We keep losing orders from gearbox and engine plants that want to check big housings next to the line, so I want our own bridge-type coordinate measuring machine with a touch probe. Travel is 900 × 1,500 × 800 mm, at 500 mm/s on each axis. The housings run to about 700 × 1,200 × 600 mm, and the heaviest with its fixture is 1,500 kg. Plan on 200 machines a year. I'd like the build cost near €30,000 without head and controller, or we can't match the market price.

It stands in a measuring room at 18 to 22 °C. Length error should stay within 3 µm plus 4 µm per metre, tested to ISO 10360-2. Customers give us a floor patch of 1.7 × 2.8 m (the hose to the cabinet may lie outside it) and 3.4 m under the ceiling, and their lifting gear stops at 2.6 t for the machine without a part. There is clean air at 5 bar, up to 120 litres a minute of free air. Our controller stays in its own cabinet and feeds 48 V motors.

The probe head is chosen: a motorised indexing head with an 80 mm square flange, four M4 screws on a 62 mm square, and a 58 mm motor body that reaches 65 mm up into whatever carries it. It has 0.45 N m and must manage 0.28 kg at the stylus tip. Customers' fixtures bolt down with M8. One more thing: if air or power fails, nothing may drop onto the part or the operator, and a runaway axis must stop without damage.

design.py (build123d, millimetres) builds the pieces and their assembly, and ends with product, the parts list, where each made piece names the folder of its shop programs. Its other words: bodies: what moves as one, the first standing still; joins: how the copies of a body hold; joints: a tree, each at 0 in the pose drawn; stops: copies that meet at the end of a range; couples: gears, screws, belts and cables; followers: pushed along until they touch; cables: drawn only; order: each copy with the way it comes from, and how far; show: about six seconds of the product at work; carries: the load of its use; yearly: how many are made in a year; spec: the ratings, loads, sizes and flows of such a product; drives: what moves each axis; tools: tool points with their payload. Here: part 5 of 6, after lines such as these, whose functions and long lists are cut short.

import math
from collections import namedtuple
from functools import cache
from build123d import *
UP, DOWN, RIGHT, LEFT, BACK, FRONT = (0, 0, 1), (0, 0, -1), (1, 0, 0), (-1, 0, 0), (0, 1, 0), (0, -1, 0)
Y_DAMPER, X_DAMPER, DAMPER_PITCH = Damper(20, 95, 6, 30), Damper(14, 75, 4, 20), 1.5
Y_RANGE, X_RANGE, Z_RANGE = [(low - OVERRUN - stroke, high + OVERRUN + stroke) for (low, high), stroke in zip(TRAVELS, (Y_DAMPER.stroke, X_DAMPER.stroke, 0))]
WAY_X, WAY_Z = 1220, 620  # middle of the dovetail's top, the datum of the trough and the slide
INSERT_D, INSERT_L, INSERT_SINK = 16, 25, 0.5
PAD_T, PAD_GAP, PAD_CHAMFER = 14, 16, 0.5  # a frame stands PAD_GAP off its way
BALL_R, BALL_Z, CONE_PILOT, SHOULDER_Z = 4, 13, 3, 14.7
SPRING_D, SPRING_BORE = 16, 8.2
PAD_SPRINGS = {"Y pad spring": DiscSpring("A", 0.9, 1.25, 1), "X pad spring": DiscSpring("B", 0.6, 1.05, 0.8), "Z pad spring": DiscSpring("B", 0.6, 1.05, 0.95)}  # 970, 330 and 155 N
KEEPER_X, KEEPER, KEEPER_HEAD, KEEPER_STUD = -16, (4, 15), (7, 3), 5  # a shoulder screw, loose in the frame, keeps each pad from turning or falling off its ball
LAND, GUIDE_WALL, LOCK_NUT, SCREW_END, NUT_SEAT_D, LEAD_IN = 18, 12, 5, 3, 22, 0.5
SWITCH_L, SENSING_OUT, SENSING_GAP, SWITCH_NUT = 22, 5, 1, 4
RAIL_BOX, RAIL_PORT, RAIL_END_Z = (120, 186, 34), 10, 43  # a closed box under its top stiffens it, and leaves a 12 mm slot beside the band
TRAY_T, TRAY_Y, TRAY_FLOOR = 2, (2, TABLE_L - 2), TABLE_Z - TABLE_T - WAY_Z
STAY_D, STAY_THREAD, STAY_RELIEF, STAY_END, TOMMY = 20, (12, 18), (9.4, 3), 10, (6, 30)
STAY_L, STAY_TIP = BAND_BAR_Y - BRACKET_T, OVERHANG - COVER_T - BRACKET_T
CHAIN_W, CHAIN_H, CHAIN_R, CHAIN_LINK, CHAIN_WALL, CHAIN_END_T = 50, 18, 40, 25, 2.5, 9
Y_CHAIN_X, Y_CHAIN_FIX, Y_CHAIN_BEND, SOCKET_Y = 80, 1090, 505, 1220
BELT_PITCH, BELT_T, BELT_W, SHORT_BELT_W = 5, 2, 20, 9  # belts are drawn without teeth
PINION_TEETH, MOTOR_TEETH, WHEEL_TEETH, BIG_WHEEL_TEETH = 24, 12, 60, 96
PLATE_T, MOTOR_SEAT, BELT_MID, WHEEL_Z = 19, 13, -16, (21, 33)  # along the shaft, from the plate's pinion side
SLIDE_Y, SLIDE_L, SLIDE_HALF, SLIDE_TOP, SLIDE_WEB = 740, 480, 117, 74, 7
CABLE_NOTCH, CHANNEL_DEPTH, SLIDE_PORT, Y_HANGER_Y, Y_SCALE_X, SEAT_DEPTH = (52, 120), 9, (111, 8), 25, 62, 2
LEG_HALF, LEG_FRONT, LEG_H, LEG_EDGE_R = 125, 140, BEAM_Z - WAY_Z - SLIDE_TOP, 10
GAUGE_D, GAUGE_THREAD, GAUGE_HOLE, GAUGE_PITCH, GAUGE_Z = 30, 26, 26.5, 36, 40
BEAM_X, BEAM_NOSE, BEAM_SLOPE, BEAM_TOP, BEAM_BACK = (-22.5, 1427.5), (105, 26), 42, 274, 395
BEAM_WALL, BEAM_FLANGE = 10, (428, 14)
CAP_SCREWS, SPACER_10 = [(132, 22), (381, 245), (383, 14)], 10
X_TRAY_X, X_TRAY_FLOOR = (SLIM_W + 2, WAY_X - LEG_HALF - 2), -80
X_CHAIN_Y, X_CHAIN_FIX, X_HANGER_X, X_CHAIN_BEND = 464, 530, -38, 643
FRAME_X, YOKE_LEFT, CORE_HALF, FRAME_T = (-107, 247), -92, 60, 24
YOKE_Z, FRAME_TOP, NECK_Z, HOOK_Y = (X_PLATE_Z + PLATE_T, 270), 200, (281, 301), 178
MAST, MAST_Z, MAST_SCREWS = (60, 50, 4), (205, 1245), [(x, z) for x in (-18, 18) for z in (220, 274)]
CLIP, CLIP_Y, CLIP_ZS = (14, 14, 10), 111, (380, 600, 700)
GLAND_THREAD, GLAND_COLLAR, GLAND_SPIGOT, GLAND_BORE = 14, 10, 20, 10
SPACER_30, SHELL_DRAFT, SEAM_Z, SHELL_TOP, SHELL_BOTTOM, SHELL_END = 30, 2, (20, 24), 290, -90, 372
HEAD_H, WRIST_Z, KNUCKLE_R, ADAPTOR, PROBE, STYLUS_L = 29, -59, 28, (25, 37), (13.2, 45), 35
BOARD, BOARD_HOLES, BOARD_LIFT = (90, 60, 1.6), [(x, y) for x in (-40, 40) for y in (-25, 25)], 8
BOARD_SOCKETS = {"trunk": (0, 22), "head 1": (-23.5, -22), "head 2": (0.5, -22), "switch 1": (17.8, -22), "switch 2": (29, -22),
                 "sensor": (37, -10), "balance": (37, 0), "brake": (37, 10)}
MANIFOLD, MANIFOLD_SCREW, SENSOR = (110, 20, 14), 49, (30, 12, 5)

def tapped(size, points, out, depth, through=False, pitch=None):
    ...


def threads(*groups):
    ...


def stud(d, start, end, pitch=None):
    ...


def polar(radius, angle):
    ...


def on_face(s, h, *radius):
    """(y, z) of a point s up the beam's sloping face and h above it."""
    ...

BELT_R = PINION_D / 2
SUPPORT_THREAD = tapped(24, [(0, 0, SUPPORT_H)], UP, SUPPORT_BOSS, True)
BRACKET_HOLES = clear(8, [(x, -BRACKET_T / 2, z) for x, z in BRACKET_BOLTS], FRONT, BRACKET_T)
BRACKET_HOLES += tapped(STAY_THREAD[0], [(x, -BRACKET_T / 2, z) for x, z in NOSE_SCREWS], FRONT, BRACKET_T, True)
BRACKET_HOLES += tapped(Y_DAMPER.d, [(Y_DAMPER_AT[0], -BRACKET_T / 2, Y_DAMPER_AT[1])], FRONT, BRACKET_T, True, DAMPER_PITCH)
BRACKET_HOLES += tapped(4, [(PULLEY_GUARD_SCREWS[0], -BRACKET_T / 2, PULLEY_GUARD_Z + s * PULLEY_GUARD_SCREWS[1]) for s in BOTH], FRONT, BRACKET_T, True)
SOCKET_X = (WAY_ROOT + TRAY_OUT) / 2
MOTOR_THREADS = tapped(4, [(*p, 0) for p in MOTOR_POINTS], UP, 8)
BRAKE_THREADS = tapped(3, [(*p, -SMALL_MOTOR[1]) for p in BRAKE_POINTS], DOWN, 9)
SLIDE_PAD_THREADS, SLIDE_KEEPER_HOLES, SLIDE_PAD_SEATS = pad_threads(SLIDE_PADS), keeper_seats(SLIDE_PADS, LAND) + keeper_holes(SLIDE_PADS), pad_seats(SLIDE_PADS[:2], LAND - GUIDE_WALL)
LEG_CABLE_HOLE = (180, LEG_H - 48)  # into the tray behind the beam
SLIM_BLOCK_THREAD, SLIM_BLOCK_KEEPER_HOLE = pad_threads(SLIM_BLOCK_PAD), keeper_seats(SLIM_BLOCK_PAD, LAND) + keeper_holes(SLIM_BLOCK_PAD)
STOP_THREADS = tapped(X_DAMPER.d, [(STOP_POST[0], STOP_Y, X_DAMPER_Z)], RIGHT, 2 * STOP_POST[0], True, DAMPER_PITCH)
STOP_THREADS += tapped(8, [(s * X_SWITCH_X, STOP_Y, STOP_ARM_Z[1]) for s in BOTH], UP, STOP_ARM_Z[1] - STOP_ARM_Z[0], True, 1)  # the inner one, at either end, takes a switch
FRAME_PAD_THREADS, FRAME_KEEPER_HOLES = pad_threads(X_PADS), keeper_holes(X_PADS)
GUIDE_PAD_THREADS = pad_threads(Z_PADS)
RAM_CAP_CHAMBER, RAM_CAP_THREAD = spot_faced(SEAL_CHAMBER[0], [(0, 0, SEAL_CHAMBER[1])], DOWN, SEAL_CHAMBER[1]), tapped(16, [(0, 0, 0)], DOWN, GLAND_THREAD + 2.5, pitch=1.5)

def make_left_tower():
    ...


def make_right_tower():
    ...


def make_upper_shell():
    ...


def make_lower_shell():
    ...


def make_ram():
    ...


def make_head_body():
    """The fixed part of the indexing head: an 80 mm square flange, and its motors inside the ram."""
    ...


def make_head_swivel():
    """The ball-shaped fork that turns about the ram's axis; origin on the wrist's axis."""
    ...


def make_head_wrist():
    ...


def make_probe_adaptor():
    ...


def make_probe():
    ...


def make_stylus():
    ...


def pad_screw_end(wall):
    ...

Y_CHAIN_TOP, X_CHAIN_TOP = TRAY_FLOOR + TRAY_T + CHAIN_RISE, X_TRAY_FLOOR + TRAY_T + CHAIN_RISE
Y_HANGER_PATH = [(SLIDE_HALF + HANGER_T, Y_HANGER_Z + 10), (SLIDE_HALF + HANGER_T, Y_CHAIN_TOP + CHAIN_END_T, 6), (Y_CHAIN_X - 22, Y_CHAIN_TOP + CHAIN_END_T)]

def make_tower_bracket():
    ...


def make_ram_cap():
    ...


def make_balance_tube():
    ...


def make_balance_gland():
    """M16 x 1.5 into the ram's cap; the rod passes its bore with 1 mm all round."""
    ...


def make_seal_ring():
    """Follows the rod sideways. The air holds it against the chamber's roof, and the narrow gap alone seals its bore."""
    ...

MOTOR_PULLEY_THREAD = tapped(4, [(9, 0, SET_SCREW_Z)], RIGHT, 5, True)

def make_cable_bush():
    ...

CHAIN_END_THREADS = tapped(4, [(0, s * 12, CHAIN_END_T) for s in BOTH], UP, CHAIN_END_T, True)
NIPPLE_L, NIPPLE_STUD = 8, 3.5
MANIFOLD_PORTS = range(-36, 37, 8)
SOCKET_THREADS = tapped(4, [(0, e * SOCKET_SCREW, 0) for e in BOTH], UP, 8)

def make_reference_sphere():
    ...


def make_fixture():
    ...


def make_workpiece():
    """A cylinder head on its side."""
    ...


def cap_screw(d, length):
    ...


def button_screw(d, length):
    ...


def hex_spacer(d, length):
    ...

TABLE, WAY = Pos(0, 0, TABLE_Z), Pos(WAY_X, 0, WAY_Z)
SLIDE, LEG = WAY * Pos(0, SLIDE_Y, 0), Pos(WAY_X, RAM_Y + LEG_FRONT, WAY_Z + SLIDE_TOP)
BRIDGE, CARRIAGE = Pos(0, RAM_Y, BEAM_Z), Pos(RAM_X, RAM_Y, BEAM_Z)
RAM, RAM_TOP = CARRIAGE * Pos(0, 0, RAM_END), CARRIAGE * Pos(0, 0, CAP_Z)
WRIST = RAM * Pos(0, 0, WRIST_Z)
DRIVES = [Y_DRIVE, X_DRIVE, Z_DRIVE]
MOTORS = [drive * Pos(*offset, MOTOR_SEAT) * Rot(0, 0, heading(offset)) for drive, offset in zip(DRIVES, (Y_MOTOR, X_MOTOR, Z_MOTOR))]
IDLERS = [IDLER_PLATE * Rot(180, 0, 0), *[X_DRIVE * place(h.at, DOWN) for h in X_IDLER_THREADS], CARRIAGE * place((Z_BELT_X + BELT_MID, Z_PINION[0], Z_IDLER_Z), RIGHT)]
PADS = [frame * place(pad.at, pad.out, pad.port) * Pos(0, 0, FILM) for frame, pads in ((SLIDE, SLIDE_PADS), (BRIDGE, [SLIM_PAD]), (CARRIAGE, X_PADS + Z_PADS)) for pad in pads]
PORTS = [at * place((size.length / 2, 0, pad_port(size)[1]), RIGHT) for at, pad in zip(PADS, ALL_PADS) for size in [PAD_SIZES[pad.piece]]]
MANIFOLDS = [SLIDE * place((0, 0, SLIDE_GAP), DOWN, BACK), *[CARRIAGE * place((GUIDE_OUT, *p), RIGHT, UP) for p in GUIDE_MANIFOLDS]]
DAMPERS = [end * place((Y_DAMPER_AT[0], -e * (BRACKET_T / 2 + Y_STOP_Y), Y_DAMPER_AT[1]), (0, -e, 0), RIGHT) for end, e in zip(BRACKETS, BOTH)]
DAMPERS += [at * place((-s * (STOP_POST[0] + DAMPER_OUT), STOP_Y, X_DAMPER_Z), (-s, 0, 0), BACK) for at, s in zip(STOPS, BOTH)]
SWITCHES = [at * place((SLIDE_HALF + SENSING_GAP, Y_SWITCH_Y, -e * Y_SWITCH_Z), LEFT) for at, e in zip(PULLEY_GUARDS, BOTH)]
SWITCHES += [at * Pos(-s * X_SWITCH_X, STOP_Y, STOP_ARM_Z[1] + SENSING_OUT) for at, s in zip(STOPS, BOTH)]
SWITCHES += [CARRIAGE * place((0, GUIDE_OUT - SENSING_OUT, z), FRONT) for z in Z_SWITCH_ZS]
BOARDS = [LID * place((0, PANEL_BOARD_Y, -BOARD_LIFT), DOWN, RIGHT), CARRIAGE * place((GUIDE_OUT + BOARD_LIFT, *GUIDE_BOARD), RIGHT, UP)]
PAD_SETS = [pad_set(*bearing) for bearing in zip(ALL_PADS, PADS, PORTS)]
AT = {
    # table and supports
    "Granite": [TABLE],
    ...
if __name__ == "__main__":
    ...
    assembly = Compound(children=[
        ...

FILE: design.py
        *[at * make_tower_bracket() for at in AT["Tower bracket"]],  # Tower bracket
        *[at * button_screw(4, 8) for at in AT["Tower bracket screw"]],  # Tower bracket screw
        *[at * hex_spacer(4, SPACER_30) for at in AT["Cover spacer"]],  # Cover spacer
        *[at * make_upper_shell() for at in AT["Upper shell"]],  # Upper shell
        *[at * make_lower_shell() for at in AT["Lower shell"]],  # Lower shell
        *[at * make_left_tower() for at in AT["Left tower"]],  # Left tower
        *[at * make_right_tower() for at in AT["Right tower"]],  # Right tower
        *[at * button_screw(4, 8) for at in AT["Cover screw"]],  # Cover screw
        *[at * make_ram() for at in AT["Ram"]],  # Ram
        *[at * make_ram_cap() for at in AT["Ram cap"]],  # Ram cap
        *[at * cap_screw(6, 35) for at in AT["Ram cap screw"]],  # Ram cap screw
        *[at * make_cable_bush() for at in AT["Cable bush"]],  # Cable bush
        *[at * make_balance_gland() for at in AT["Balance gland"]],  # Balance gland
        *[at * make_seal_ring() for at in AT["Seal ring"]],  # Seal ring
        *[at * make_balance_tube() for at in AT["Balance tube"]],  # Balance tube
        *[at * make_head_body() for at in AT["Head body"]],  # Head body
        *[at * make_head_swivel() for at in AT["Head swivel"]],  # Head swivel
        *[at * make_head_wrist() for at in AT["Head wrist"]],  # Head wrist
        *[at * cap_screw(4, 20) for at in AT["Head screw"]],  # Head screw
        *[at * make_probe_adaptor() for at in AT["Probe adaptor"]],  # Probe adaptor
        *[at * make_probe() for at in AT["Probe"]],  # Probe
        *[at * make_stylus() for at in AT["Stylus"]],  # Stylus
        *[at * make_reference_sphere() for at in AT["Reference sphere"]],  # Reference sphere
        *[at * make_fixture() for at in AT["Fixture"]],  # Fixture
        *[at * make_workpiece() for at in AT["Workpiece"]],  # Workpiece
    ])

# ================================================================ the product
ALU, HARD_ALU, EXTRUDED, SHEET_ALU, CAST = "aluminium 6061-T6", "aluminium 7075-T6", "aluminium 6063-T6", "aluminium 5052-H32", "aluminium A356"
STEEL, STAINLESS, SHEET_STAINLESS = "free-cutting steel 11SMnPb30", "stainless steel 303", "stainless steel 304"
# The castings are heat-treated to T6 before they are cut, and the ways and pads are lapped once more after hard anodising; their routes leave both out
GREY, TOWER_GREY, YELLOW, BLACK, ANODISED, HARD_ANODISED = "#a3aaa5 paint", "#8e9793 paint", "#e6d012 paint", "black paint", "aluminium", "#3b3e42 anodised aluminium"
BIG_SERVO = "DC servo motor 48 V 300 W with tachogenerator, 0.95 N m, 3000 rpm"
SMALL_SERVO = "DC servo motor 48 V 125 W with tachogenerator, 0.4 N m, 3000 rpm"
MOTOR_BRAKE = "spring-applied motor brake 24 V 8 W, 1.35 N m"  # three times what the ram asks of it without air
SHAFT_BEARING = "double-row angular contact ball bearing 3201-2RS, 12 x 32 x 15.9"
Y_SHOCK = "self-compensating shock absorber M20 x 1.5 with stop collar, 30 mm stroke, 44 J"
X_SHOCK = "self-compensating shock absorber M14 x 1.5 with stop collar, 20 mm stroke, 16 J"
HEAD = "motorised indexing probe head, two servo gearmotors 12 V, quill mount 80 x 80"
CHAIN, OPEN_BELT = "cable chain 50 x 18, bend radius 40", "glass-corded timing belt HTD 5M-20, open, 1490 long"
GRANITE_GRAMS = 1_900_000  # 0.645 m3 at 2.95 t/m3


def made(folder, material, finish, **more):
    return {"folder": folder, "material": material, "finish": finish, **more}


def spacer_threads(d, length):
    return stud(d, 0, -d - 1) + threads(tapped(d, [(0, 0, length)], UP, min(8, length - 1)))


def spring_piece(name):
    size = PAD_SPRINGS[name]
    return {"bought": f"disc spring DIN 2093 {size.series} {SPRING_D}, {SPRING_D} x {SPRING_BORE} x {size.thick}, {size.free} high when free", "finish": "blackened steel", "material": "spring steel"}


PIECES = {
    "Granite": {"bought": "black granite surface plate 1300 x 2100 x 250, lapped, with dovetail way", "finish": "#1b1e1d paint", "material": "granite", "grams": GRANITE_GRAMS},
    "Insert": made("insert", STAINLESS, "stainless steel", threads=threads(tapped(8, [(0, 0, 0)], UP, INSERT_L))),
    "Support": made("support", "cast iron", BLACK, threads=threads(SUPPORT_THREAD)),
    "Levelling nut": {"bought": "ISO4032 M24"},
    "Levelling bolt": {"bought": "ISO4017 M24x90"},
    "Isolator cup": made("isolator_cup", STEEL, "blackened steel"),
    "Isolator": made("isolator", "rubber NR", "black rubber"),
    "Air unit": {"bought": "air service unit 0.5 MPa: shut-off valve, separator, filter, regulator, pressure switch and non-return valve", "finish": "dark grey plastic", "grams": 1400},
    "Reservoir": {"bought": "air reservoir 2 l, 1.6 MPa, with feet", "finish": "stainless steel", "material": "stainless steel 304", "grams": 1700},
    "Air unit screw": {"bought": "ISO7380 M8x16"},
    "Lifting plug": {"bought": "ribbed plug for a 65 mm hole", "finish": "black plastic", "material": "LDPE", "grams": 10},
    "End bracket": made("end_bracket", ALU, ANODISED, threads=threads(BRACKET_HOLES)),
    "Bracket screw": {"bought": "ISO4762 M8x35"},
    "Pulley guard": made("pulley_guard", SHEET_ALU, ANODISED),
    "Pulley guard screw": {"bought": "ISO7380 M4x12"},
    "Stay": made("stay", STEEL, "blackened steel", threads=stud(STAY_THREAD[0], -STAY_RELIEF[1], -STAY_THREAD[1]) + stud(STAY_END, STAY_L + 5, STAY_TIP)),
    "Stay nut": {"bought": "ISO4035 M10"},
    "Band bar": made("band_bar", ALU, ANODISED),
    "Tension bar": made("tension_bar", ALU, ANODISED),
    "Draw screw": {"bought": "ISO4762 M5x25"},
    "Band skid": made("band_skid", "acetal (POM)", "black plastic"),
    "Skid screw": {"bought": "ISO7380 M4x12"},
    "Way cover": {"bought": "ribbed way cover band, 216 wide, coated fabric", "finish": "#1a1a1e plastic", "material": "fabric", "grams": 500},
    "Band strip": made("band_strip", SHEET_STAINLESS, "stainless steel"),
    "Band screw": {"bought": "ISO7380 M4x10"},
    "Front nose": made("front_nose", "ABS", YELLOW),
    "Rear nose": made("rear_nose", "ABS", YELLOW),
    "Nose screw": {"bought": "ISO7380 M5x12"},
    "Y chain tray": made("y_chain_tray", "steel DC01", BLACK),
    "Tray bolt": {"bought": "ISO7380 M8x16"},
    "Trough rail": made("trough_rail", EXTRUDED, ANODISED),
    "Rail screw": {"bought": "ISO7380 M4x6"},
    "Rail end screw": {"bought": "ISO4762 M5x20"},
    "Base connector": {"bought": "keyed modular connector, size 24B: 6 contacts 16 A and 100 screened signal contacts, die-cast housing and hood", "finish": "black paint", "grams": 900, "threads": threads(SOCKET_THREADS)},
    "Connector screw": {"bought": "ISO7380 M4x8"},
    "Y chain": {"bought": CHAIN, "finish": "black plastic", "material": "PA6", "grams": 450},
    "X chain": {"bought": CHAIN, "finish": "black plastic", "material": "PA6", "grams": 350},
    "Chain screw": {"bought": "ISO7380 M4x8"},
    "Chain nut": {"bought": "ISO4032 M4"},
    "Chain end": {"bought": "end bracket of a cable chain 50 x 18", "finish": "black plastic", "material": "PA6", "grams": 20, "threads": threads(CHAIN_END_THREADS)},
    "Y chain hanger": made("y_chain_hanger", SHEET_ALU, ANODISED),
    "X chain hanger": made("x_chain_hanger", SHEET_ALU, ANODISED),
    "Chain end screw": {"bought": "ISO7380 M4x12"},
    "Hanger screw": {"bought": "ISO7380 M4x10"},
    "Y drive plate": made("y_drive_plate", ALU, ANODISED),
    "X drive plate": made("x_drive_plate", ALU, ANODISED),
    "Z drive plate": made("z_drive_plate", ALU, ANODISED),
    "Y plate screw": {"bought": "ISO4762 M8x30"},
    "X plate screw": {"bought": "ISO4762 M6x30"},
    "Z plate screw": {"bought": "ISO4762 M6x30"},
    "Shaft bearing outer": {"bought": SHAFT_BEARING, "finish": "steel", "material": "bearing steel 100Cr6", "grams": 38},
    "Shaft bearing inner": {"bought": SHAFT_BEARING, "finish": "steel", "material": "bearing steel 100Cr6", "grams": 16},
    "Bearing retainer": made("bearing_retainer", SHEET_STAINLESS, "stainless steel"),
    "Retainer screw": {"bought": "ISO7380 M4x8"},
    "Pinion shaft": made("pinion_shaft", "alloy steel 42CrMo4", "blackened steel"),  # the belt bends it at every turn; the bar is bought quenched and tempered (42CrMo4+QT, 900 MPa)
    "Key": {"bought": "parallel key DIN 6885 A 4 x 4 x 12", "finish": "steel", "material": "steel C45"},
    "Big wheel": made("big_wheel", HARD_ALU, ANODISED),
    "Wheel": made("wheel", ALU, ANODISED),
    "Wheel washer": {"bought": "large washer ISO 7093 M5, 5.3 x 18 x 1.2", "finish": "steel", "material": "mild steel S235"},
    "Wheel screw": {"bought": "ISO7380 M5x10"},
    "Big motor": {"bought": BIG_SERVO, "finish": "black paint", "grams": 3750, "threads": threads(MOTOR_THREADS)},
    "Big motor shaft": {"bought": BIG_SERVO, "finish": "steel", "grams": 80},
    "Small motor": {"bought": SMALL_SERVO, "finish": "black paint", "grams": 1230, "threads": threads(MOTOR_THREADS, BRAKE_THREADS)},
    "Small motor shaft": {"bought": SMALL_SERVO, "finish": "steel", "grams": 55},
    "Motor screw": {"bought": "ISO7380 M4x12"},
    "Motor pulley": {"bought": "timing pulley HTD 12-5M-09, bore 8, flanged", "finish": "steel", "material": "mild steel S235", "grams": 25, "threads": threads(MOTOR_PULLEY_THREAD)},
    "Pulley set screw": {"bought": "ISO4026 M4x5"},
    "Brake": {"bought": MOTOR_BRAKE, "finish": "steel", "grams": 320},
    "Brake hub": {"bought": MOTOR_BRAKE, "finish": "steel", "grams": 30},
    "Brake screw": {"bought": "ISO4762 M3x30"},
    "Y motor belt": {"bought": "high-power timing belt HTD 670-5M-09", "finish": "black rubber", "material": "rubber", "grams": 23},
    "X motor belt": {"bought": "high-power timing belt HTD 425-5M-09", "finish": "black rubber", "material": "rubber", "grams": 15},
    "Z motor belt": {"bought": "high-power timing belt HTD 550-5M-09", "finish": "black rubber", "material": "rubber", "grams": 19},
    "Y belt": {"bought": "steel-corded timing belt HTD 5M-20, 4010 long", "finish": "black rubber", "material": "rubber", "grams": 380},
    "Z belt": {"bought": "steel-corded timing belt HTD 5M-20, 2030 long", "finish": "black rubber", "material": "rubber", "grams": 190},
    "X belt": {"bought": OPEN_BELT, "finish": "black rubber", "material": "rubber", "grams": 97},
    "X belt loop": {"bought": OPEN_BELT, "finish": "black rubber", "material": "rubber", "grams": 15},
    "Belt guard": made("belt_guard", SHEET_ALU, ANODISED),
    "Belt guard screw": {"bought": "ISO7380 M4x8"},
    "Idler guard": made("idler_guard", ALU, ANODISED),
    "Idler guard screw": {"bought": "ISO4762 M4x16"},
    "Idler plate": made("idler_plate", ALU, ANODISED),
    "Idler plate washer": {"bought": "ISO7089 M8"},
    "Idler plate screw": {"bought": "ISO4762 M8x25"},
    "Idler": made("idler", ALU, ANODISED),
    "Toothed idler": made("toothed_idler", ALU, ANODISED),
    "Idler bearing outer": {"bought": "BEARING 608"},
    "Idler bearing inner": {"bought": "BEARING 608"},
    "Idler spacer": made("idler_spacer", STAINLESS, "stainless steel"),
    "Long idler spacer": made("long_idler_spacer", STAINLESS, "stainless steel"),
    "Idler axle": {"bought": "ISO4762 M8x35"},
    "Long idler axle": {"bought": "ISO4762 M8x45"},
    "Idler block": made("idler_block", ALU, ANODISED),
    "Belt clamp": made("belt_clamp", ALU, ANODISED),
    "Clamp screw": {"bought": "ISO4762 M4x16"},
    "Belt bracket": made("belt_bracket", EXTRUDED, ANODISED),
    "Belt bracket screw": {"bought": "ISO4762 M6x20"},
    "Jack dowel": {"bought": "ISO2338 6x20"},
    "Jack screw": {"bought": "ISO4762 M5x25"},
    "Mast cap": made("mast_cap", ALU, ANODISED),
    "Mast cap screw": {"bought": "ISO4762 M5x35"},
    "Y pad": made("y_pad", HARD_ALU, HARD_ANODISED),
    "Flank pad": made("flank_pad", HARD_ALU, HARD_ANODISED),
    "Leg pad": made("leg_pad", HARD_ALU, HARD_ANODISED),
    "X pad": made("x_pad", HARD_ALU, HARD_ANODISED),
    "Large X pad": made("large_x_pad", HARD_ALU, HARD_ANODISED),
    "Z pad": made("z_pad", HARD_ALU, HARD_ANODISED),
    "Jet": {"bought": "ruby orifice jewel 2 x 2, bore 0.3", "finish": "#a01830 plastic", "material": "ruby", "grams": 0.025},
    "Y pad spring": spring_piece("Y pad spring"),
    "X pad spring": spring_piece("X pad spring"),
    "Z pad spring": spring_piece("Z pad spring"),
    "Pad screw": made("pad_screw", "steel C45", "blackened steel", threads=stud(10, SHOULDER_Z + 0.5, pad_screw_end(LAND), 1)),
    "Short pad screw": made("short_pad_screw", "steel C45", "blackened steel", threads=stud(10, SHOULDER_Z + 0.5, pad_screw_end(GUIDE_WALL), 1)),
    "Pad nut": {"bought": "ISO4035 M10x1"},
    "Pad keeper": {"bought": "socket shoulder screw 4 x 15, M3", "finish": "stainless steel", "material": "stainless steel 303", "threads": stud(3, 0, -KEEPER_STUD)},
    "Nipple": {"bought": "hose nipple M3 for 4 mm tube", "finish": "brass", "material": "brass C360", "grams": 1, "threads": stud(3, 0, -NIPPLE_STUD)},
    "Large nipple": {"bought": "hose nipple M5 for 4 mm tube", "finish": "brass", "material": "brass C360", "grams": 1.6, "threads": stud(5, 0, -NIPPLE_STUD)},
    "Manifold": {"bought": "air manifold, ten ways, for 4 mm tube", "finish": "aluminium", "material": "aluminium 6061-T6", "grams": 80},
    "Manifold screw": {"bought": "ISO7380 M4x20"},
    "Y scale": {"bought": "self-adhesive steel tape scale with reference mark, 20 micron pitch, 1600 long", "finish": "gold", "material": "spring steel", "grams": 16},
    "X scale": {"bought": "self-adhesive steel tape scale with reference mark, 20 micron pitch, 980 long", "finish": "gold", "material": "spring steel", "grams": 10},
    "Z scale": {"bought": "self-adhesive steel tape scale with reference mark, 20 micron pitch, 860 long", "finish": "gold", "material": "spring steel", "grams": 9},
    "Read head": {"bought": "optical read head with index output, 5 V 0.6 W, 0.1 micron", "finish": "black plastic", "grams": 12},
    "Read head screw": {"bought": "ISO4762 M3x16"},
    "Read head block": made("read_head_block", ALU, ANODISED),
    "Read head plate": made("read_head_plate", ALU, ANODISED),
    "Setting washer": {"bought": "ISO7089 M4"},
    "Setting screw": {"bought": "ISO4762 M4x16"},
    "Y damper": {"bought": Y_SHOCK, "finish": "blackened steel", "grams": 170, "threads": stud(Y_DAMPER.d, 0, -Y_DAMPER.length, DAMPER_PITCH)},
    "Y damper rod": {"bought": Y_SHOCK, "finish": "steel", "material": "stainless steel 420"},
    "Y damper nut": {"bought": "ISO4035 M20x1.5"},
    "X damper": {"bought": X_SHOCK, "finish": "blackened steel", "grams": 65, "threads": stud(X_DAMPER.d, 0, -X_DAMPER.length, DAMPER_PITCH)},
    "X damper rod": {"bought": X_SHOCK, "finish": "steel", "material": "stainless steel 420"},
    "X damper nut": {"bought": "ISO4035 M14x1.5"},
    "Stop block": made("stop_block", ALU, ANODISED, threads=threads(STOP_THREADS)),
    "Stop screw": {"bought": "ISO4762 M6x45"},
    "Stop lug": made("stop_lug", ALU, ANODISED),
    "Lug screw": {"bought": "ISO4762 M6x40"},
    "Buffer": {"bought": "rubber buffer 20 x 10 with M6 stud", "finish": "black rubber", "material": "rubber", "grams": 9, "threads": stud(6, 0, -10)},
    "Proximity switch": {"bought": "inductive proximity switch M8 x 1, 24 V, normally closed, 2 mm on all metals", "finish": "steel", "grams": 12, "threads": stud(8, 0, -SWITCH_L, 1)},
    "Switch nut": {"bought": "ISO4035 M8x1"},
    "Granite sensor": {"bought": "Pt100 temperature probe 6 x 40", "finish": "stainless steel", "grams": 6},
    "Temperature sensor": {"bought": "Pt100 surface temperature sensor", "finish": "black plastic", "grams": 3},
    "Axis board": made("axis_board", "FR4", "green"),
    "Board spacer": {"bought": "hex spacer M3 x 8, male and female", "finish": "brass", "material": "brass C360", "threads": spacer_threads(3, BOARD_LIFT)},
    "Board screw": {"bought": "ISO4762 M3x6"},
    "Slide": made("slide", CAST, GREY, threads=threads(SLIDE_PAD_THREADS)),
    "Wide leg": made("wide_leg", CAST, GREY),
    "Leg bolt": {"bought": "ISO4762 M10x35"},
    "Toe bolt": {"bought": "ISO4762 M10x30"},
    "Leg grommet": {"bought": "open grommet for a 32 mm hole in an 8 mm wall", "finish": "black rubber", "material": "rubber", "grams": 5},
    "Leg dowel": {"bought": "ISO2338 8x20"},
    "Foot cover": made("foot_cover", "ABS", GREY),
    "Foot screw": {"bought": "ISO7380 M4x10"},
    "Toe apron": made("toe_apron", SHEET_ALU, BLACK),
    "Toe screw": {"bought": "ISO7380 M4x8"},
    "Leg panel": made("leg_panel", ALU, "#b9c4c2 paint"),
    "Panel screw": {"bought": "ISO7380 M4x12"},
    "Gauge": {"bought": "miniature pressure gauge 0 to 1 MPa, panel mount M26 x 1", "finish": "white plastic", "grams": 20, "threads": stud(GAUGE_THREAD, 0, -20, 1)},
    "Gauge nut": {"bought": "panel nut M26 x 1", "finish": "black plastic", "material": "PA6", "grams": 2, "threads": threads(tapped(GAUGE_THREAD, [(0, 0, 4)], UP, 4, True, 1))},
    "Slim leg": made("slim_leg", EXTRUDED, GREY),
    "Slim leg block": made("slim_leg_block", ALU, ANODISED, threads=threads(SLIM_BLOCK_THREAD)),
    "Blanking plug": {"bought": "blanking plug for a 40 mm hole in a 4 mm wall", "finish": "grey rubber", "material": "TPE", "grams": 4},

    "Block screw": {"bought": "ISO7380 M5x12"},
    "Block dowel": {"bought": "ISO2338 6x60"},
    "Beam": made("beam", EXTRUDED, HARD_ANODISED),
    "Beam bolt": {"bought": "ISO4762 M10x30"},
    "Belt anchor": made("belt_anchor", ALU, ANODISED),
    "Anchor screw": {"bought": "ISO4762 M6x16"},
    "Scale guard": made("scale_guard", EXTRUDED, HARD_ANODISED),
    "Guard screw": {"bought": "ISO7380 M4x10"},
    "X chain tray": made("x_chain_tray", SHEET_ALU, BLACK),
    "X tray screw": {"bought": "ISO7380 M4x10"},
    "Back cover": made("back_cover", SHEET_ALU, BLACK),
    "Clinch nut": {"bought": "CLINCH M4"},
    "Back cover screw": {"bought": "ISO7380 M4x6"},
    "Left cap": made("left_cap", "ABS", GREY),
    "Right cap": made("right_cap", "ABS", GREY),
    "Short spacer": {"bought": "hex spacer M4 x 10, male and female", "finish": "steel", "material": "mild steel S235", "threads": spacer_threads(4, SPACER_10)},
    "Cap screw": {"bought": "ISO7380 M4x8"},
    "Rim screw": {"bought": "ISO7380 M4x8"},
    "Carriage frame": made("carriage_frame", CAST, "aluminium", threads=threads(FRAME_PAD_THREADS)),
    "Ram guide": made("ram_guide", EXTRUDED, ANODISED, threads=threads(GUIDE_PAD_THREADS)),
    "Guide dowel": {"bought": "ISO2338 6x16"},
    "Guide bolt": {"bought": "ISO4762 M8x30"},
    "Mast": made("mast", EXTRUDED, ANODISED),
    "Grommet": {"bought": "grommet for a 12 mm hole in a 4 mm wall", "finish": "black rubber", "material": "rubber", "grams": 1},
    "Cable clip": {"bought": "self-adhesive cable clip", "finish": "black plastic", "material": "PA6", "grams": 1},
    "Mast screw": {"bought": "ISO4762 M6x12"},
    "Balance bracket": made("balance_bracket", ALU, ANODISED),
    "Balance rod": made("balance_rod", SHEET_STAINLESS, "stainless steel"),
    "Balance piston": made("balance_piston", "phosphor bronze", "bronze"),
    "Piston screw": {"bought": "ISO4762 M5x25"},
    "Banjo": {"bought": "banjo fitting M5 for 6 mm tube", "finish": "brass", "material": "brass C360", "grams": 8, "threads": stud(5, 0, -16)},
    "Regulator": {"bought": "precision relieving air regulator, set to 0.37 MPa, with pressure switch 24 V", "finish": "dark grey plastic", "grams": 140},
    "Regulator screw": {"bought": "ISO7380 M4x8"},
    "Tower bracket": made("tower_bracket", SHEET_ALU, ANODISED),
    "Tower bracket screw": {"bought": "ISO7380 M4x8"},
    "Cover spacer": {"bought": "hex spacer M4 x 30, male and female", "finish": "steel", "material": "mild steel S235", "threads": spacer_threads(4, SPACER_30)},
    "Upper shell": made("upper_shell", "ABS", YELLOW),
    "Lower shell": made("lower_shell", "ABS", YELLOW),
    "Left tower": made("left_tower", "ABS", TOWER_GREY),
    "Right tower": made("right_tower", "ABS", TOWER_GREY),
    "Cover screw": {"bought": "ISO7380 M4x8"},
    "Ram": made("ram", EXTRUDED, "#1e2021 anodised aluminium"),
    "Ram cap": made("ram_cap", ALU, ANODISED, threads=threads(RAM_CAP_THREAD)),
    "Ram cap screw": {"bought": "ISO4762 M6x35"},
    "Cable bush": {"bought": "split strain-relief bush for a 9 mm hole and a 4.5 mm cable", "finish": "black rubber", "material": "rubber", "grams": 1},
    "Balance gland": made("balance_gland", "brass C360", "brass", threads=stud(16, 3, GLAND_THREAD, 1.5)),
    "Seal ring": made("seal_ring", "phosphor bronze", "bronze"),
    "Balance tube": {"bought": "honed cylinder tube 25 x 21 H7, 890 long", "finish": "stainless steel", "material": "stainless steel 304"},
    "Head body": {"bought": HEAD, "finish": "black paint", "grams": 540},
    "Head swivel": {"bought": HEAD, "finish": "black paint", "grams": 120},
    "Head wrist": {"bought": HEAD, "finish": "black paint", "grams": 70},
    "Head screw": {"bought": "ISO4762 M4x20"},
    "Probe adaptor": {"bought": HEAD, "finish": "stainless steel", "grams": 55, "threads": threads(tapped(8, [(0, 0, -ADAPTOR[1])], DOWN, 7))},
    "Probe": {"bought": "touch-trigger probe, 13.2 across, M8", "finish": "dark grey paint", "grams": 22, "threads": stud(8, 0, 5) + threads(tapped(2, [(0, 0, -PROBE[1])], DOWN, 4.5))},
    "Stylus": {"bought": "stylus M2 x 35 with 4 mm ruby ball", "finish": "steel", "grams": 0.7, "threads": stud(2, 0, 3)},
    "Reference sphere": {"bought": "reference sphere 25 on an M8 post", "finish": "stainless steel", "grams": 300, "threads": stud(8, 0, -12)},
    "Fixture": {"bought": "measuring fixture", "finish": "black paint", "grams": 13000, "prop": True},
    "Workpiece": {"bought": "cylinder head to be measured", "finish": "aluminium", "grams": 11000, "prop": True},
}


def copies(name, *numbers):
    """Names of a piece's copies: those numbered, or all."""
    return [f"{name}-{k}" for k in numbers or range(1, len(AT[name]) + 1)]


def every(*names):
    return [copy for name in names for copy in copies(name)]


def batch(name, size, k):
    """The k-th set of size copies."""
    return copies(name, *range(size * k + 1, size * k + size + 1))


def spot(at, *point):
    return tuple((at * Pos(*point)).position) if point else tuple(at.position)


def way(at, direction=UP):
    return tuple((at * Pos(*direction)).position - at.position)


def place_of(copy):
    name, _, k = copy.rpartition("-")
    return AT[name][int(k) - 1]


def put(names, source, travel):
    return [{"put": names, "from": source, "travel": travel}]


def along(names, travel=40, sense=1):
    """Steps in which copies come in along their own z."""
    ways = {}
    for copy in names:
        ways.setdefault(tuple(round(sense * v, 4) + 0.0 for v in way(place_of(copy))), []).append(copy)
    return [step for source, alike in ways.items() for step in put(alike, source, travel)]


def group(name, steps, source, travel):
    return [{"group": name, "steps": steps}, *put([f"@{name}"], source, travel)]


def wound(*names):
    return [{"put": [name], "in_place": "wound"} for name in names]


def pad_copies(k):
    """Screw, pad, jet, nipple, keeper, nut and any spring of air bearing k, 1 to 24."""
    return [f"{name}-{sum(name in pieces for pieces in PAD_SETS[:k])}" for name in PAD_SETS[k - 1]]


def pad_steps(numbers):
    steps = []
    for screw, pad, jet, nipple, keeper, lock_nut, *spring in map(pad_copies, numbers):
        fitting = put([pad], UP, 20) + along([jet], 5, -1) + along([nipple], 12)
        steps += along([screw]) + along(spring, 10, -1) + group(pad.lower(), fitting, way(place_of(pad), DOWN), 12) + along([keeper], 25) + along([lock_nut], 12)
    return steps


def motor_copies(k):
    return ("Big motor-1", "Big motor shaft-1") if k == 0 else (f"Small motor-{k}", f"Small motor shaft-{k}")


def wheel_copy(k):
    return f"Wheel-{k}" if k else "Big wheel-1"


def drive_steps(k):
    """Builds drive k (Y, X, Z) on its plate."""
    out, back, n = way(DRIVES[k]), way(DRIVES[k], DOWN), k + 1
    steps = put([f"{'YXZ'[k]} drive plate-1"], out, 30) + put([f"Shaft bearing outer-{n}", f"Shaft bearing inner-{n}"], back, 30)
    steps += put([f"Bearing retainer-{n}"], back, 20) + along(batch("Retainer screw", 3, k)) + put([f"Pinion shaft-{n}"], back, 50)
    steps += put([f"Key-{n}"], way(DRIVES[k], RIGHT), 5) + put([wheel_copy(k)], out, 30) + put([f"Wheel washer-{n}"], out, 10) + along([f"Wheel screw-{n}"])
    steps += put(list(motor_copies(k)), back, 50) + along(batch("Motor screw", 4, k)) + put([f"Motor pulley-{n}"], out, 30) + along([f"Pulley set screw-{n}"], 10)
    return steps + wound(f"{'YXZ'[k]} motor belt-1")


IDLER_COPIES = ["Toothed idler-1", "Idler-1", "Idler-2", "Toothed idler-2"]  # Y, X left, X right, Z


def idler_fixed(k):
    return [f"Idler spacer-{k + 1}", f"Idler axle-{k + 1}"] if k < 3 else ["Long idler spacer-1", "Long idler axle-1"]


def idler_steps(k):
    out = way(IDLERS[k])
    steps = put([IDLER_COPIES[k]], out, 30)
    for b in (2 * k + 1, 2 * k + 2):
        steps += put([f"Idler bearing outer-{b}", f"Idler bearing inner-{b}"], out, 30)
    return put(idler_fixed(k)[:1], out, 20) + group(f"idler {k + 1}", steps, out, 30) + along(idler_fixed(k)[1:], 50)


def clamp_steps(k):
    return along([f"Belt clamp-{k + 1}"], 10) + along(batch("Clamp screw", 4, k), 20)


def switch_steps(k):
    """Limit switch k is screwed in from its face's side, set and locked."""
    return along([f"Proximity switch-{k + 1}"], 30) + along([f"Switch nut-{k + 1}"], 15, -1 if k < 2 else 1)


def damper_copies(k):
    return [f"{'YX'[k // 2]} damper{part}-{k % 2 + 1}" for part in ("", " rod", " nut")]


def damper_steps(k):
    return along(damper_copies(k)[:2], 100) + along(damper_copies(k)[2:], 60, -1)


def bracket_steps(k):
    inward = (BACK, FRONT)[k]
    guard = put([f"Pulley guard-{k + 1}"], UP, 20) + switch_steps(k)
    steps = put([f"End bracket-{k + 1}"], UP, 20) + group(f"pulley guard {k + 1}", guard, inward, 20) + along(batch("Pulley guard screw", 2, k), 15) + damper_steps(k)
    return group(f"bracket {k + 1}", steps, (FRONT, BACK)[k], 140) + along(batch("Bracket screw", 2, k))


def stop_steps(k):
    return group(f"stop {k + 1}", put([f"Stop block-{k + 1}"], UP, 20) + switch_steps(k + 2) + damper_steps(k + 2), BACK, 40) + along(batch("Stop screw", 2, k), 50)


def chain_steps(k, source):
    return put(batch("Chain nut", 2, k), source, 25) + along(batch("Chain screw", 2, k), 15)


def reader_steps(k):
    """Read head k is screwed to its holder on the bench, and set to its scale on the machine."""
    steps = put([every("Read head block", "Read head plate")[k]], UP, 20) + along([f"Read head-{k + 1}"], 10, -1) + along(batch("Read head screw", 2, k), 20)
    return group(f"read head {k + 1}", steps, (FRONT, RIGHT, LEFT)[k], 70) + along(batch("Setting washer", 2, k), 10) + along(batch("Setting screw", 2, k), 20)


def manifold_steps(k):
    return along([f"Manifold-{k + 1}"], 30) + along(batch("Manifold screw", 2, k))


def board_steps(k):
    return along(batch("Board spacer", 4, k), 10) + along([f"Axis board-{k + 1}"], 10) + along(batch("Board screw", 4, k), 10)


def hanger_steps(k, source):
    steps = put([f"{'YX'[k]} chain hanger-1"], UP, 20) + put([f"Chain end-{k + 1}"], DOWN, 20) + along(batch("Chain end screw", 2, k), 15)
    return group(f"hanger {k + 1}", steps, source, 90) + along(batch("Hanger screw", 2, k), 20)


BASE_STEPS = (put(every("Support"), UP, 100) + put(every("Levelling nut"), UP, 30) + along(every("Levelling bolt"), 100) + put(every("Isolator cup"), UP, 20) + put(every("Isolator"), UP, 20)
              + put(["Granite-1"], UP, 100) + along(every("Insert")) + put(["Y scale-1"], UP, 100) + along(["Granite sensor-1"], 50) + along(every("Air unit", "Reservoir", "Lifting plug")) + along(every("Air unit screw")))
SLIDE_STEPS = (put(["Slide-1"], UP, 20) + pad_steps(range(1, 7)) + manifold_steps(0)
               + put(["Band skid-1"], FRONT, 20) + put(["Band skid-2"], BACK, 20) + along(every("Skid screw"))
               + hanger_steps(0, RIGHT) + put(["Belt bracket-1"], RIGHT, 20) + along(every("Belt bracket screw")))
TRAY_STEPS = put(["Y chain tray-1"], UP, 20) + put(["Base connector-1"], DOWN, 30) + along(every("Connector screw"))
TROUGH_STEPS = (group("tray", TRAY_STEPS, RIGHT, 150) + along(every("Tray bolt"), 20) + put(["Y chain-1"], FRONT, Y_CHAIN_FIX + 30) + chain_steps(0, BACK)
                + group("slide", SLIDE_STEPS, FRONT, SLIDE_Y + SLIDE_L) + reader_steps(0) + bracket_steps(0) + bracket_steps(1) + along(["Jack dowel-1"], 20)
                + group("Y drive", drive_steps(0), RIGHT, 300) + along(every("Y plate screw"))
                + group("Y idler", put(["Idler plate-1"], RIGHT, 20) + idler_steps(0), RIGHT, 60) + along(every("Idler plate washer"), 10) + along(every("Idler plate screw"))
                + wound("Y belt-1") + along(["Jack screw-1"], 25) + clamp_steps(0) + clamp_steps(1)
                + along(every("Stay"), 30) + put(["Band bar-1"], FRONT, 20) + put(["Band bar-2"], BACK, 20) + along(every("Stay nut"), 10)
                + put(["Tension bar-1"], UP, 20) + along(every("Draw screw")) + [{"put": ["Way cover-1"], "in_place": "threaded"}] + put(every("Band strip"), UP, 10) + along(every("Band screw")))
GUARD_STEPS = along(copies("Cover spacer", 9, 10), 10) + along(["Belt guard-1"], 10) + along(every("Belt guard screw"), 15)
X_DRIVE_STEPS = (drive_steps(1) + GUARD_STEPS + idler_steps(1) + idler_steps(2)
                 + put(["Idler guard-1"], DOWN, 40) + along(every("Idler guard screw"), 30) + hanger_steps(1, DOWN))
GUIDE_STEPS = put(["Ram guide-1"], UP, 20) + along(every("Guide dowel"), 20) + pad_steps(range(15, 25)) + along(["Buffer-1"], 15)
CARRIAGE_STEPS = (put(["Carriage frame-1"], UP, 20) + pad_steps(range(8, 15)) + group("guide", GUIDE_STEPS, FRONT, 40) + along(every("Guide bolt"), 140)
                  + manifold_steps(1) + manifold_steps(2) + board_steps(1) + group("X drive", X_DRIVE_STEPS, DOWN, 60) + along(["X plate screw-1"]) + put(["Stop lug-1"], DOWN, 20) + along(every("Lug screw"), 50))
BEAM_STEPS = put(["Beam-1"], UP, 20) + along(["X scale-1", "Temperature sensor-1"], 10)
SLIM_STEPS = put(["Slim leg-1"], UP, 20) + group("block", put(["Slim leg block-1"], UP, 20) + pad_steps([7]), DOWN, 60) + along(every("Block screw")) + along(every("Block dowel"), 70) + along(["Blanking plug-1", "Grommet-3"], 10)
PANEL_STEPS = put(["Leg panel-1"], FRONT, 20) + along(every("Gauge"), 30) + along(every("Gauge nut"), 30) + board_steps(0)
LEG_STEPS = put(["Wide leg-1"], UP, 20) + put(copies("Leg dowel", 1, 2), DOWN, 30)
# The slim leg stands on a shim and is propped until the beam is bolted on
BRIDGE_STEPS = (group("wide leg", LEG_STEPS, UP, 40) + along(every("Leg bolt", "Toe bolt"), LEG_H + 40) + along(["Leg grommet-1"], 15) + group("panel", PANEL_STEPS, FRONT, 60) + along(every("Panel screw"))
                + group("slim leg", SLIM_STEPS, UP, 40) + put(copies("Leg dowel", 3, 4), UP, 30)
                + group("beam", BEAM_STEPS + group("carriage", CARRIAGE_STEPS, LEFT, 560), UP, 60) + put(["Leg dowel-5"], UP, 30) + along(every("Beam bolt"), 160)
                + reader_steps(1) + put(["Scale guard-1"], RIGHT, 1300) + along(every("Guard screw"))
                + stop_steps(0) + stop_steps(1) + along(["Jack dowel-2"], 20) + put(every("Belt anchor"), BACK, 30) + along(every("Anchor screw"))
                + wound("X belt-1", "X belt loop-1") + clamp_steps(2) + clamp_steps(3) + along(["Jack screw-2"], 25)
                + group("X tray", put(["X chain tray-1"], UP, 20) + along(batch("Clinch nut", 5, 0), 10) + put(["X chain-1"], UP, 120) + chain_steps(1, LEFT), DOWN, 130) + along(every("X tray screw")))
BALANCE_STEPS = (put(["Ram cap-1"], UP, 20) + put(["Seal ring-1"], DOWN, 30) + put(["Balance gland-1"], DOWN, 30)
                 + group("rod", put(["Balance rod-1"], UP, 20) + put(["Balance piston-1"], DOWN, 20) + along(["Piston screw-1"]), DOWN, 950) + put(["Balance tube-1"], DOWN, 900) + along(["Temperature sensor-2", "Cable bush-1"], 20))
RAM_STEPS = put(["Ram-1"], UP, 20) + along(["Z scale-1"], 10) + group("balance", BALANCE_STEPS, UP, 950) + along(every("Ram cap screw"))
MAST_STEPS = (put(["Mast-1"], UP, 20) + switch_steps(4) + switch_steps(5) + along(copies("Grommet", 1, 2) + every("Cable clip"), 10) + along(["Regulator-1"]) + along(every("Regulator screw"))
              + group("mast cap", put(["Mast cap-1"], UP, 20) + put(["Idler block-1"], DOWN, 20) + along(["Mast cap screw-1"]), UP, 70) + idler_steps(3))
Z_STEPS = (group("ram", RAM_STEPS, UP, 500) + reader_steps(2) + group("mast", MAST_STEPS, BACK, 30) + along(copies("Mast screw", 1, 2, 3, 4), 70)
           + group("balance bracket", put(["Balance bracket-1"], UP, 20) + along(["Buffer-2"], 15), UP, 120) + along(copies("Mast screw", 5, 6), 70) + along(["Banjo-1"], 30)
           + group("Z drive", drive_steps(2) + along(every("Brake", "Brake hub"), 30, -1) + along(every("Brake screw")), RIGHT, 200) + along(every("Z plate screw")) + wound("Z belt-1") + clamp_steps(4)
           + put(["Tower bracket-1"], FRONT, 20) + along(every("Tower bracket screw")) + along(copies("Short spacer", 4, 5), 10)
           + put(every("Head body", "Head swivel", "Head wrist", "Probe adaptor"), DOWN, 100) + along(every("Head screw")) + put(["Probe-1"], DOWN, 20) + put(["Stylus-1"], DOWN, 20))
COVER_STEPS = (put(["Trough rail-1"], RIGHT, 150) + along(every("Rail screw", "Rail end screw")) + put(["Front nose-1"], FRONT, 220) + put(["Rear nose-1"], BACK, 220) + along(every("Nose screw"))
               + group("foot cover", put(["Foot cover-1"], UP, 20) + put(["Toe apron-1"], DOWN, 60) + along(every("Toe screw")), UP, 60) + along(every("Foot screw"))
               + group("back cover", put(["Back cover-1"], BACK, 20) + along(copies("Clinch nut", 6, 7, 8, 9), 10), BACK, 150) + along(every("Back cover screw"))
               + along(copies("Short spacer", 1, 2, 3), 20) + put(["Left cap-1"], LEFT, 60) + put(["Right cap-1"], RIGHT, 150) + along(every("Cap screw", "Rim screw"))
               + along(batch("Cover spacer", 8, 0), 20) + put(["Lower shell-1"], DOWN, 400) + along(copies("Cover screw", 9, 10, 11, 12))
               + put(["Left tower-1"], LEFT, 150) + put(["Right tower-1"], RIGHT, 150) + along(copies("Cover screw", 5, 6, 7, 8, 13, 14)) + put(["Upper shell-1"], FRONT, 500) + along(copies("Cover screw", 1, 2, 3, 4))
               + along(["Reference sphere-1"]) + put(["Fixture-1"], UP, 50) + put(["Workpiece-1"], UP, 220))


def fitted(steps):
    """All copies that the steps put in."""
    return [copy for step in steps for copy in (fitted(step["steps"]) if "steps" in step else step["put"]) if copy[0] != "@"]


# What turns: each drive's motor shaft and pinion shaft, and the four idlers.
ROTORS = {f"{a} motor": [motor_copies(k)[1], f"Motor pulley-{k + 1}", f"Pulley set screw-{k + 1}"] for k, a in enumerate("YXZ")}
ROTORS["Z motor"] += ["Brake hub-1"]
SHAFTS = {f"{a} pinion": [wheel_copy(k), *[f"{name}-{k + 1}" for name in ("Pinion shaft", "Key", "Wheel washer", "Wheel screw", "Shaft bearing inner")]] for k, a in enumerate("YXZ")}
IDLER_NAMES = ["Y idler", "X left idler", "X right idler", "Z idler"]
ROLLERS = {name: [IDLER_COPIES[k], *batch("Idler bearing outer", 2, k)] for k, name in enumerate(IDLER_NAMES)}
RODS = {f"{name} damper": damper_copies(k)[1:2] for k, name in enumerate(("Y front", "Y rear", "X left", "X right"))}
# The links, from the probe down; each copy belongs to the first that names it.
LINKS = {
    **ROTORS, **SHAFTS, **ROLLERS, **RODS,
    "wrist": every("Head wrist", "Probe adaptor", "Probe", "Stylus"),
    "swivel": ["Head swivel-1"],
    "ram": [c for c in fitted(RAM_STEPS + clamp_steps(4)) if c not in every("Balance rod", "Balance piston", "Piston screw")] + every("Head body", "Head screw"),
    "carriage": fitted(CARRIAGE_STEPS + reader_steps(1) + Z_STEPS) + every("X belt loop", "Cover spacer", "Cover screw", "Upper shell", "Lower shell", "Left tower", "Right tower"),
    "bridge": fitted(SLIDE_STEPS + reader_steps(0) + BRIDGE_STEPS + clamp_steps(0) + clamp_steps(1))
    + every("Foot cover", "Foot screw", "Toe apron", "Toe screw", "Back cover", "Back cover screw", "Clinch nut", "Short spacer", "Cap screw", "Rim screw", "Left cap", "Right cap"),
    "table": every(*AT),
}
OWNER = {copy: link for link, names in reversed(LINKS.items()) for copy in names}
BODIES = {link: [copy for copy in OWNER if OWNER[copy] == link] for link in reversed(LINKS)}
CARRIERS = ["table", "carriage", "carriage"]
DEGREES_A_MM = 360 / (PINION_TEETH * BELT_PITCH)

JOINS = [[insert, "Granite-1", "glue"] for insert in every("Insert")]
JOINS += [pair for k in range(1, 5) for pair in ([f"Isolator cup-{k}", f"Levelling bolt-{k}", "rests"], [f"Isolator-{k}", f"Isolator cup-{k}", "glue"], ["Granite-1", f"Isolator-{k}", "rests"])]
JOINS += [[a, b, "glue"] for a, b in zip(every("Y scale", "X scale", "Z scale", "Granite sensor", "Temperature sensor"), ["Granite-1", "Beam-1", "Ram-1", "Granite-1", "Beam-1", "Ram cap-1"])]
# The pinion shafts are k5 in their bearings, and drawn at the nominal size; the wheel screw clamps the inner ring
JOINS += [[f"Idler bearing outer-{k + 1}", IDLER_COPIES[k // 2], "press"] for k in range(8)]
# Dowels are m6 in H7 holes, and bear no load along their length; both are drawn at the nominal size
JOINS += [[dowel, owner, "press"] for dowel, owner in zip(every("Leg dowel", "Guide dowel", "Block dowel", "Jack dowel"),
                                                          ["Wide leg-1"] * 2 + ["Slim leg-1", "Wide leg-1", "Beam-1"] + ["Ram guide-1"] * 2 + ["Slim leg block-1"] * 2 + ["End bracket-1", "Beam-1"])]
JOINS += [[jet, pad, "press"] for _, pad, jet, *_ in map(pad_copies, range(1, len(PADS) + 1))] + [[copy, "Granite-1", "press"] for copy in every("Lifting plug")]
JOINS += [[copy, owner, "press"] for copy, owner in zip(every("Clinch nut", "Cable bush"), ["X chain tray-1"] * 5 + ["Back cover-1"] * 4 + ["Ram cap-1"])]
JOINS += [[clip, "Mast-1", "glue"] for clip in every("Cable clip")]
JOINS += [["Balance tube-1", "Balance gland-1", "glue"], ["X belt-1", "Belt clamp-3", "clamp"], ["X belt-1", "Belt clamp-4", "clamp"],
          ["Fixture-1", "Granite-1", "rests"], ["Workpiece-1", "Fixture-1", "rests"]]
# The wheel screws, set screws and idler axles, the pads' keepers and the piston's screw are set with thread locker, which isn't listed

DAMPER_SIDES = [("table", "Slide-1", Y_DAMPER)] * 2 + [("bridge", "Stop lug-1", X_DAMPER)] * 2  # what carries each damper, and what presses it

JOINTS = [
    {"name": "Y", "type": "slide", "on": "table", "moves": "bridge", "at": spot(SLIDE), "axis": BACK, "range": Y_RANGE},
    {"name": "X", "type": "slide", "on": "bridge", "moves": "carriage", "at": spot(CARRIAGE, 0, *on_face(160, 0)), "axis": RIGHT, "range": X_RANGE},
    # Nothing interlocks Z with A: a probe that points down meets the table 89 before the ram's lower buffer, and the controller stops there
    {"name": "Z", "type": "slide", "on": "carriage", "moves": "ram", "at": spot(CARRIAGE, 0, 0, 100), "axis": UP, "range": Z_RANGE, "after": {"A": 90}},
    {"name": "B", "type": "hinge", "on": "ram", "moves": "swivel", "at": spot(WRIST, 0, 0, 37), "axis": UP, "range": [-180, 180]},
    {"name": "A", "type": "hinge", "on": "swivel", "moves": "wrist", "at": spot(WRIST), "axis": LEFT, "range": [0, 105]},
    *[{"name": name, "type": "hinge", "on": on, "moves": name, "at": spot(at, 0, 0, 8), "axis": way(at)} for name, on, at in zip(SHAFTS, CARRIERS, DRIVES)],
    *[{"name": name, "type": "hinge", "on": on, "moves": name, "at": spot(at, 0, 0, -10), "axis": way(at)} for name, on, at in zip(ROTORS, CARRIERS, MOTORS)],
    *[{"name": name, "type": "hinge", "on": on, "moves": name, "at": spot(at, 0, 0, -BELT_MID), "axis": way(at)} for name, on, at in zip(ROLLERS, [*CARRIERS, "carriage"], IDLERS)],
    *[{"name": name, "type": "slide", "on": on, "moves": name, "at": spot(at, 0, 0, -3), "axis": way(at, DOWN), "range": [0, size.stroke]} for name, (on, _, size), at in zip(RODS, DAMPER_SIDES, DAMPERS)],
]
COUPLES = [
    {"follows": "Y pinion", "drive": "Y", "ratio": -DEGREES_A_MM, "between": ["Belt clamp-1", "Pinion shaft-1"], "belt": "Y belt-1"},
    {"follows": "Z pinion", "drive": "Z", "ratio": -DEGREES_A_MM, "between": ["Belt clamp-5", "Pinion shaft-3"], "belt": "Z belt-1"},
    {"follows": "Y idler", "drive": "Y pinion", "between": [IDLER_COPIES[0], "Pinion shaft-1"], "belt": "Y belt-1"},
    {"follows": "Z idler", "drive": "Z pinion", "between": [IDLER_COPIES[3], "Pinion shaft-3"], "belt": "Z belt-1"},
    # The X belt is one open length; its standing run and its travelling loop are two pieces here, and its back turns the idlers
    {"follows": "X pinion", "drive": "X", "ratio": DEGREES_A_MM, "between": ["X belt-1", "Pinion shaft-2"], "belt": "X belt loop-1"},
    *[{"follows": name, "drive": "X", "ratio": -math.degrees(1 / BELT_R), "between": [copy, "X belt-1"], "friction": True} for name, copy in zip(IDLER_NAMES[1:3], IDLER_COPIES[1:3])],
    *[{"follows": f"{a} motor", "drive": f"{a} pinion", "between": [f"Motor pulley-{k + 1}", wheel_copy(k)], "belt": f"{a} motor belt-1"} for k, a in enumerate("YXZ")],
]


def thrust(newton_metres, teeth):
    """Pull of a belt from a motor's torque, at 95% through the reduction."""
    return round(0.95 * newton_metres * teeth / MOTOR_TEETH * 2000 * math.pi / (PINION_TEETH * BELT_PITCH))


# ---------------------------------------------------------------- cables and air lines
# The controller's cabinet is left out; the floor hose brings these rails to the base connector:
#   48 V, 3 PWM amplifiers, through the stop contactor: Y motor 7.5 A (13 A peak, 2 x 1.5 mm2), X and Z motor 3.2 A each (7.5 A peak, 2 x 0.75 mm2).
#     Each motor's cable also carries its tachogenerator's pair to the amplifier.
#   24 V, 2 A: the two axis boards, the six limit switches and the Z brake (0.33 A).
#   5 V, 0.25 A, made on each axis board: the read heads, whose RS-422 pairs (A, B and index) go to the controller's counters.
#   12 V, 1 A, from the head's driver: its two gearmotors; the same cable carries their positions, and the probe's contact to the counters' latch.
# Bridge board (behind the leg's panel): Y read head, X switches, beam's Pt100. Carriage board: X and Z read heads, Z switches, ram's Pt100, balance switch, brake.
# The Y switches, the granite's Pt100 and the inlet's pressure switch go straight to the base connector. Its 6 power contacts take the motors, and 82 of
# its 100 signal contacts the two trunks (26 each), the head (12), the tachogenerators (6), the Y switches (6), that Pt100 (4) and that switch (2).
# Homing: each axis creeps until its head passes the scale's reference mark; if it meets a limit switch first, it turns back.
# A limit switch makes its amplifier brake, and bars only that direction, so the axis can be driven off it.
# The stop buttons of cabinet and joystick box and the inlet's pressure switch lie in series on a safety relay. The amplifiers brake at once (Y in 0.12 s and
# 30 mm); 0.3 s later the contactor drops, and its back contacts put a 3.3 ohm resistor across each motor. The cabinet holds the mains' fuses and earth.
# A speed cut-out in the cabinet, apart from the amplifiers, compares each scale's count with the tachogenerator. Just above 500 mm/s, or if they disagree,
# it drops the contactor without that delay and sets the Z brake.
# The Z brake is released by an output of the controller, in series with that relay, the Z amplifier's ready contact, the watchdog and the balance's
# own pressure switch; any of them sets it.
# Air, 0.5 MPa, 70 l/min: air unit, reservoir, an 8 mm main through both chains, three manifolds, 4 mm tubes to 24 pads and the balance's regulator, 6 mm from there to its rod.
# Push-in tees and reducers, the ties that bundle the lines, and the plugs on the leads aren't drawn
POWER, SIGNAL, AIR_TUBE = "black rubber", "grey plastic", "#3c78c8 plastic"


def run(body, frame, *points):
    return [(body, Vector(spot(frame, *p))) for p in points]


def cable(d, finish, *runs, radius=None):
    """Straight lengths through the runs' corners, with bends of three diameters."""
    corners, through = [corner for part in runs for corner in part], []
    lengths = [(b[1] - a[1]).length for a, b in zip(corners, corners[1:])]
    ways = [(b[1] - a[1]).normalized() for a, b in zip(corners, corners[1:])]
    reach = [0, *[(radius or 3 * d) * math.tan(math.radians(a.get_angle(b)) / 2) for a, b in zip(ways, ways[1:])], 0]
    share = [min(1, length / (a + b + 1e-6)) for length, a, b in zip(lengths, reach, reach[1:])]
    reach = [r * min(share[max(k - 1, 0):k + 1]) for k, r in enumerate(reach)]
    for k, direction in enumerate(ways):
        for (body, p), step in ((corners[k], reach[k]), (corners[k + 1], -reach[k + 1])):
            at = p + direction * step
            if not through or (at - through[-1][1]).length > 1:
                through.append((body, at, direction))
    return {"d": d, "finish": finish, "through": [[body, tuple(at), tuple(direction)] for body, at, direction in through]}


def socket(k, name, lift=25):
    """The last corners of a lead that plugs into axis board k."""
    return run(("bridge", "carriage")[k], BOARDS[k], (*BOARD_SOCKETS[name], lift), (*BOARD_SOCKETS[name], BOARD[2]))


def plug(body, k, size):
    return run(body, MOTORS[k], (-size[0] / 2 - 30, 0, 14 - size[1]), (-size[0] / 2 - 8, 0, 14 - size[1]))


def nipple(body, k, lead=13):
    return run(body, PORTS[k - 1], (0, 0, NIPPLE_L + lead), (0, 0, NIPPLE_L))


def port(body, k, side, number, lead=13):
    x, z = MANIFOLD_PORTS[number], MANIFOLD[2] / 2
    return run(body, MANIFOLDS[k], (x, side * (MANIFOLD[1] / 2 + 5), z), (x, side * (MANIFOLD[1] / 2 + 5 + lead), z))


def switch_end(body, k, lead=12):
    return run(body, SWITCHES[k], (0, 0, -SWITCH_L), (0, 0, -SWITCH_L - lead))


def to_connector(x, dy):
    return run("table", WAY, (x, SOCKET_Y + 4 * dy, TRAY_FLOOR + 30), (SOCKET_X + (x - SOCKET_X) / 4, SOCKET_Y + dy, TRAY_FLOOR + 30), (SOCKET_X + (x - SOCKET_X) / 4, SOCKET_Y + dy, TRAY_FLOOR))


LANE, TRAY_LANE, RISER_X, BEAM_LANE = 7.2, (116, TRAY_FLOOR + 8), SLIDE_HALF - CHANNEL_DEPTH / 2, (BEAM_BACK + 4, 32)
BOW, X_RISER = (RAIL_BOX[0] - 2, SLIDE_TOP - 4), X_HANGER_X - 38  # where lines turn in over the band, against the leg's foot, and rise from the X chain
RISER_Z = (-60, Y_HANGER_PATH[0][1])  # the lines slant up from the Y chain, and stand upright behind its hanger between these levels


def lane_x(k):
    return Y_CHAIN_X + LANE * (k - 2.5)


def notch_y(k):
    return CABLE_NOTCH[1] - 24 - LANE * k


def from_connector(k):
    return run("table", WAY, (lane_x(k), SOCKET_Y - 5, TRAY_FLOOR), (lane_x(k), SOCKET_Y - 5, TRAY_FLOOR + 30))


def into_leg(y, x=55):
    return run("bridge", SLIDE, (RISER_X, y, RISER_Z[1]), (BOW[0], y, BOW[1]), (x, y, BOW[1]), (x, y, 600))


def y_chain(k):
    """Lane k through the Y chain, up the slide's channel, round the way cover's edge and into the wide leg."""
    x, y, low, high = lane_x(k), notch_y(k), TRAY_FLOOR + TRAY_T + CHAIN_H / 2, Y_CHAIN_TOP - CHAIN_H / 2
    bend = [(Y_CHAIN_BEND - dy, (low + high) / 2 - dz) for dz, dy in (polar(CHAIN_R * 1.035, a) for a in range(15, 180, 30))]
    return (run("table", WAY, (x, Y_CHAIN_FIX + 40, low + 1.5), *[(x, *p) for p in bend[:3]]) + run("bridge", WAY, *[(x, *p) for p in bend[3:]])
            + run("bridge", SLIDE, (x, y, high), (RISER_X, y, RISER_Z[0])) + into_leg(y))


def leg_hole(angle, radius=9.5):
    dy, dz = polar(radius, angle)
    return run("bridge", LEG, (-60, LEG_CABLE_HOLE[0] + dy, LEG_CABLE_HOLE[1] + dz), (-LEG_HALF - 50, LEG_CABLE_HOLE[0] + dy, LEG_CABLE_HOLE[1] + dz))


def tray_y(k):
    return LEG_FRONT + LEG_CABLE_HOLE[0] - LANE * (k - 2)


def x_chain(k):
    """Lane k out of the leg, along the tray behind the beam and through the X chain."""
    y, low, high = X_CHAIN_Y + LANE * (k - 2), X_TRAY_FLOOR + TRAY_T + CHAIN_H / 2, X_CHAIN_TOP - CHAIN_H / 2
    bend = [(X_CHAIN_BEND + dx, y, (low + high) / 2 - dz) for dz, dx in (polar(CHAIN_R * 1.035, a) for a in range(15, 180, 30))]
    turn = X_CHAIN_FIX - 50 - LANE * k
    return (leg_hole(72 * k) + run("bridge", BRIDGE, (900, tray_y(k), low), (turn, tray_y(k), low + 2), (turn, y, low + 2), *bend[:3])
            + run("carriage", BRIDGE, *bend[3:]) + run("carriage", CARRIAGE, (X_RISER, y, high), (X_RISER, y, 93)))


def over_neck(k, x):
    slot_y, top = BEAM_BACK + PAD_GAP + FRAME_T + 7, NECK_Z[1] + 14
    return run("carriage", CARRIAGE, (X_RISER, X_CHAIN_Y + LANE * (k - 2), 244), (x, slot_y, 244 + LANE * k), (x, slot_y, top), (x, 300, top))


def on_carriage(*points):
    return run("carriage", CARRIAGE, *points)


def down_to_board(name, k):
    """From behind the mast, under the Z drive plate, to the carriage board."""
    return on_carriage((50, 175 - 4 * k, 222), (103, 150 - 4 * k, 205), (103, 70 - 4 * k, 150)) + socket(1, name, 27)


def beam_lead(name, angle):
    """From behind the beam, through the leg's wall, to the bridge board."""
    x, y = WAY_X - LEG_HALF - 60 - angle / 20, BEAM_FLANGE[0] + 6
    return run("bridge", BRIDGE, (x, *BEAM_LANE), (x, y, BEAM_LANE[1]), (x, y, -48)) + leg_hole(angle, 2)[::-1] + socket(0, name, 60)


def ram_loop(y, off):
    """Runs up the mast, so far off its side, through the clips, and hangs in the tower from there to the ram's cap."""
    x = -MAST[0] / 2 - off
    return on_carriage((-40, 135, NECK_Z[1] + 14), (x, CLIP_Y, 350), (x, CLIP_Y, 740), (-78, 75, 740), (-78, 75, 660), (-80, y - 10, 660)) + run("ram", RAM_TOP, (-80, y - 10, 60))


def slide_tube(k, side, end):
    """From the slide's manifold to pad k: on top of the way (side 0) or on a flank."""
    start = port("bridge", 0, side or -1, 4 + (end > 0) + end * (4 - abs(side)), 13 + 12 * abs(side))
    round_edge = [(40 * side, 100, 12), (79 * side, 130, 11), (89 * side, 130, -5)] if side else [(-28, 85, 19)]
    return cable(4, AIR_TUBE, start, run("bridge", SLIDE, *[(x, end * y, z) for x, y, z in round_edge]), nipple("bridge", k, 19))
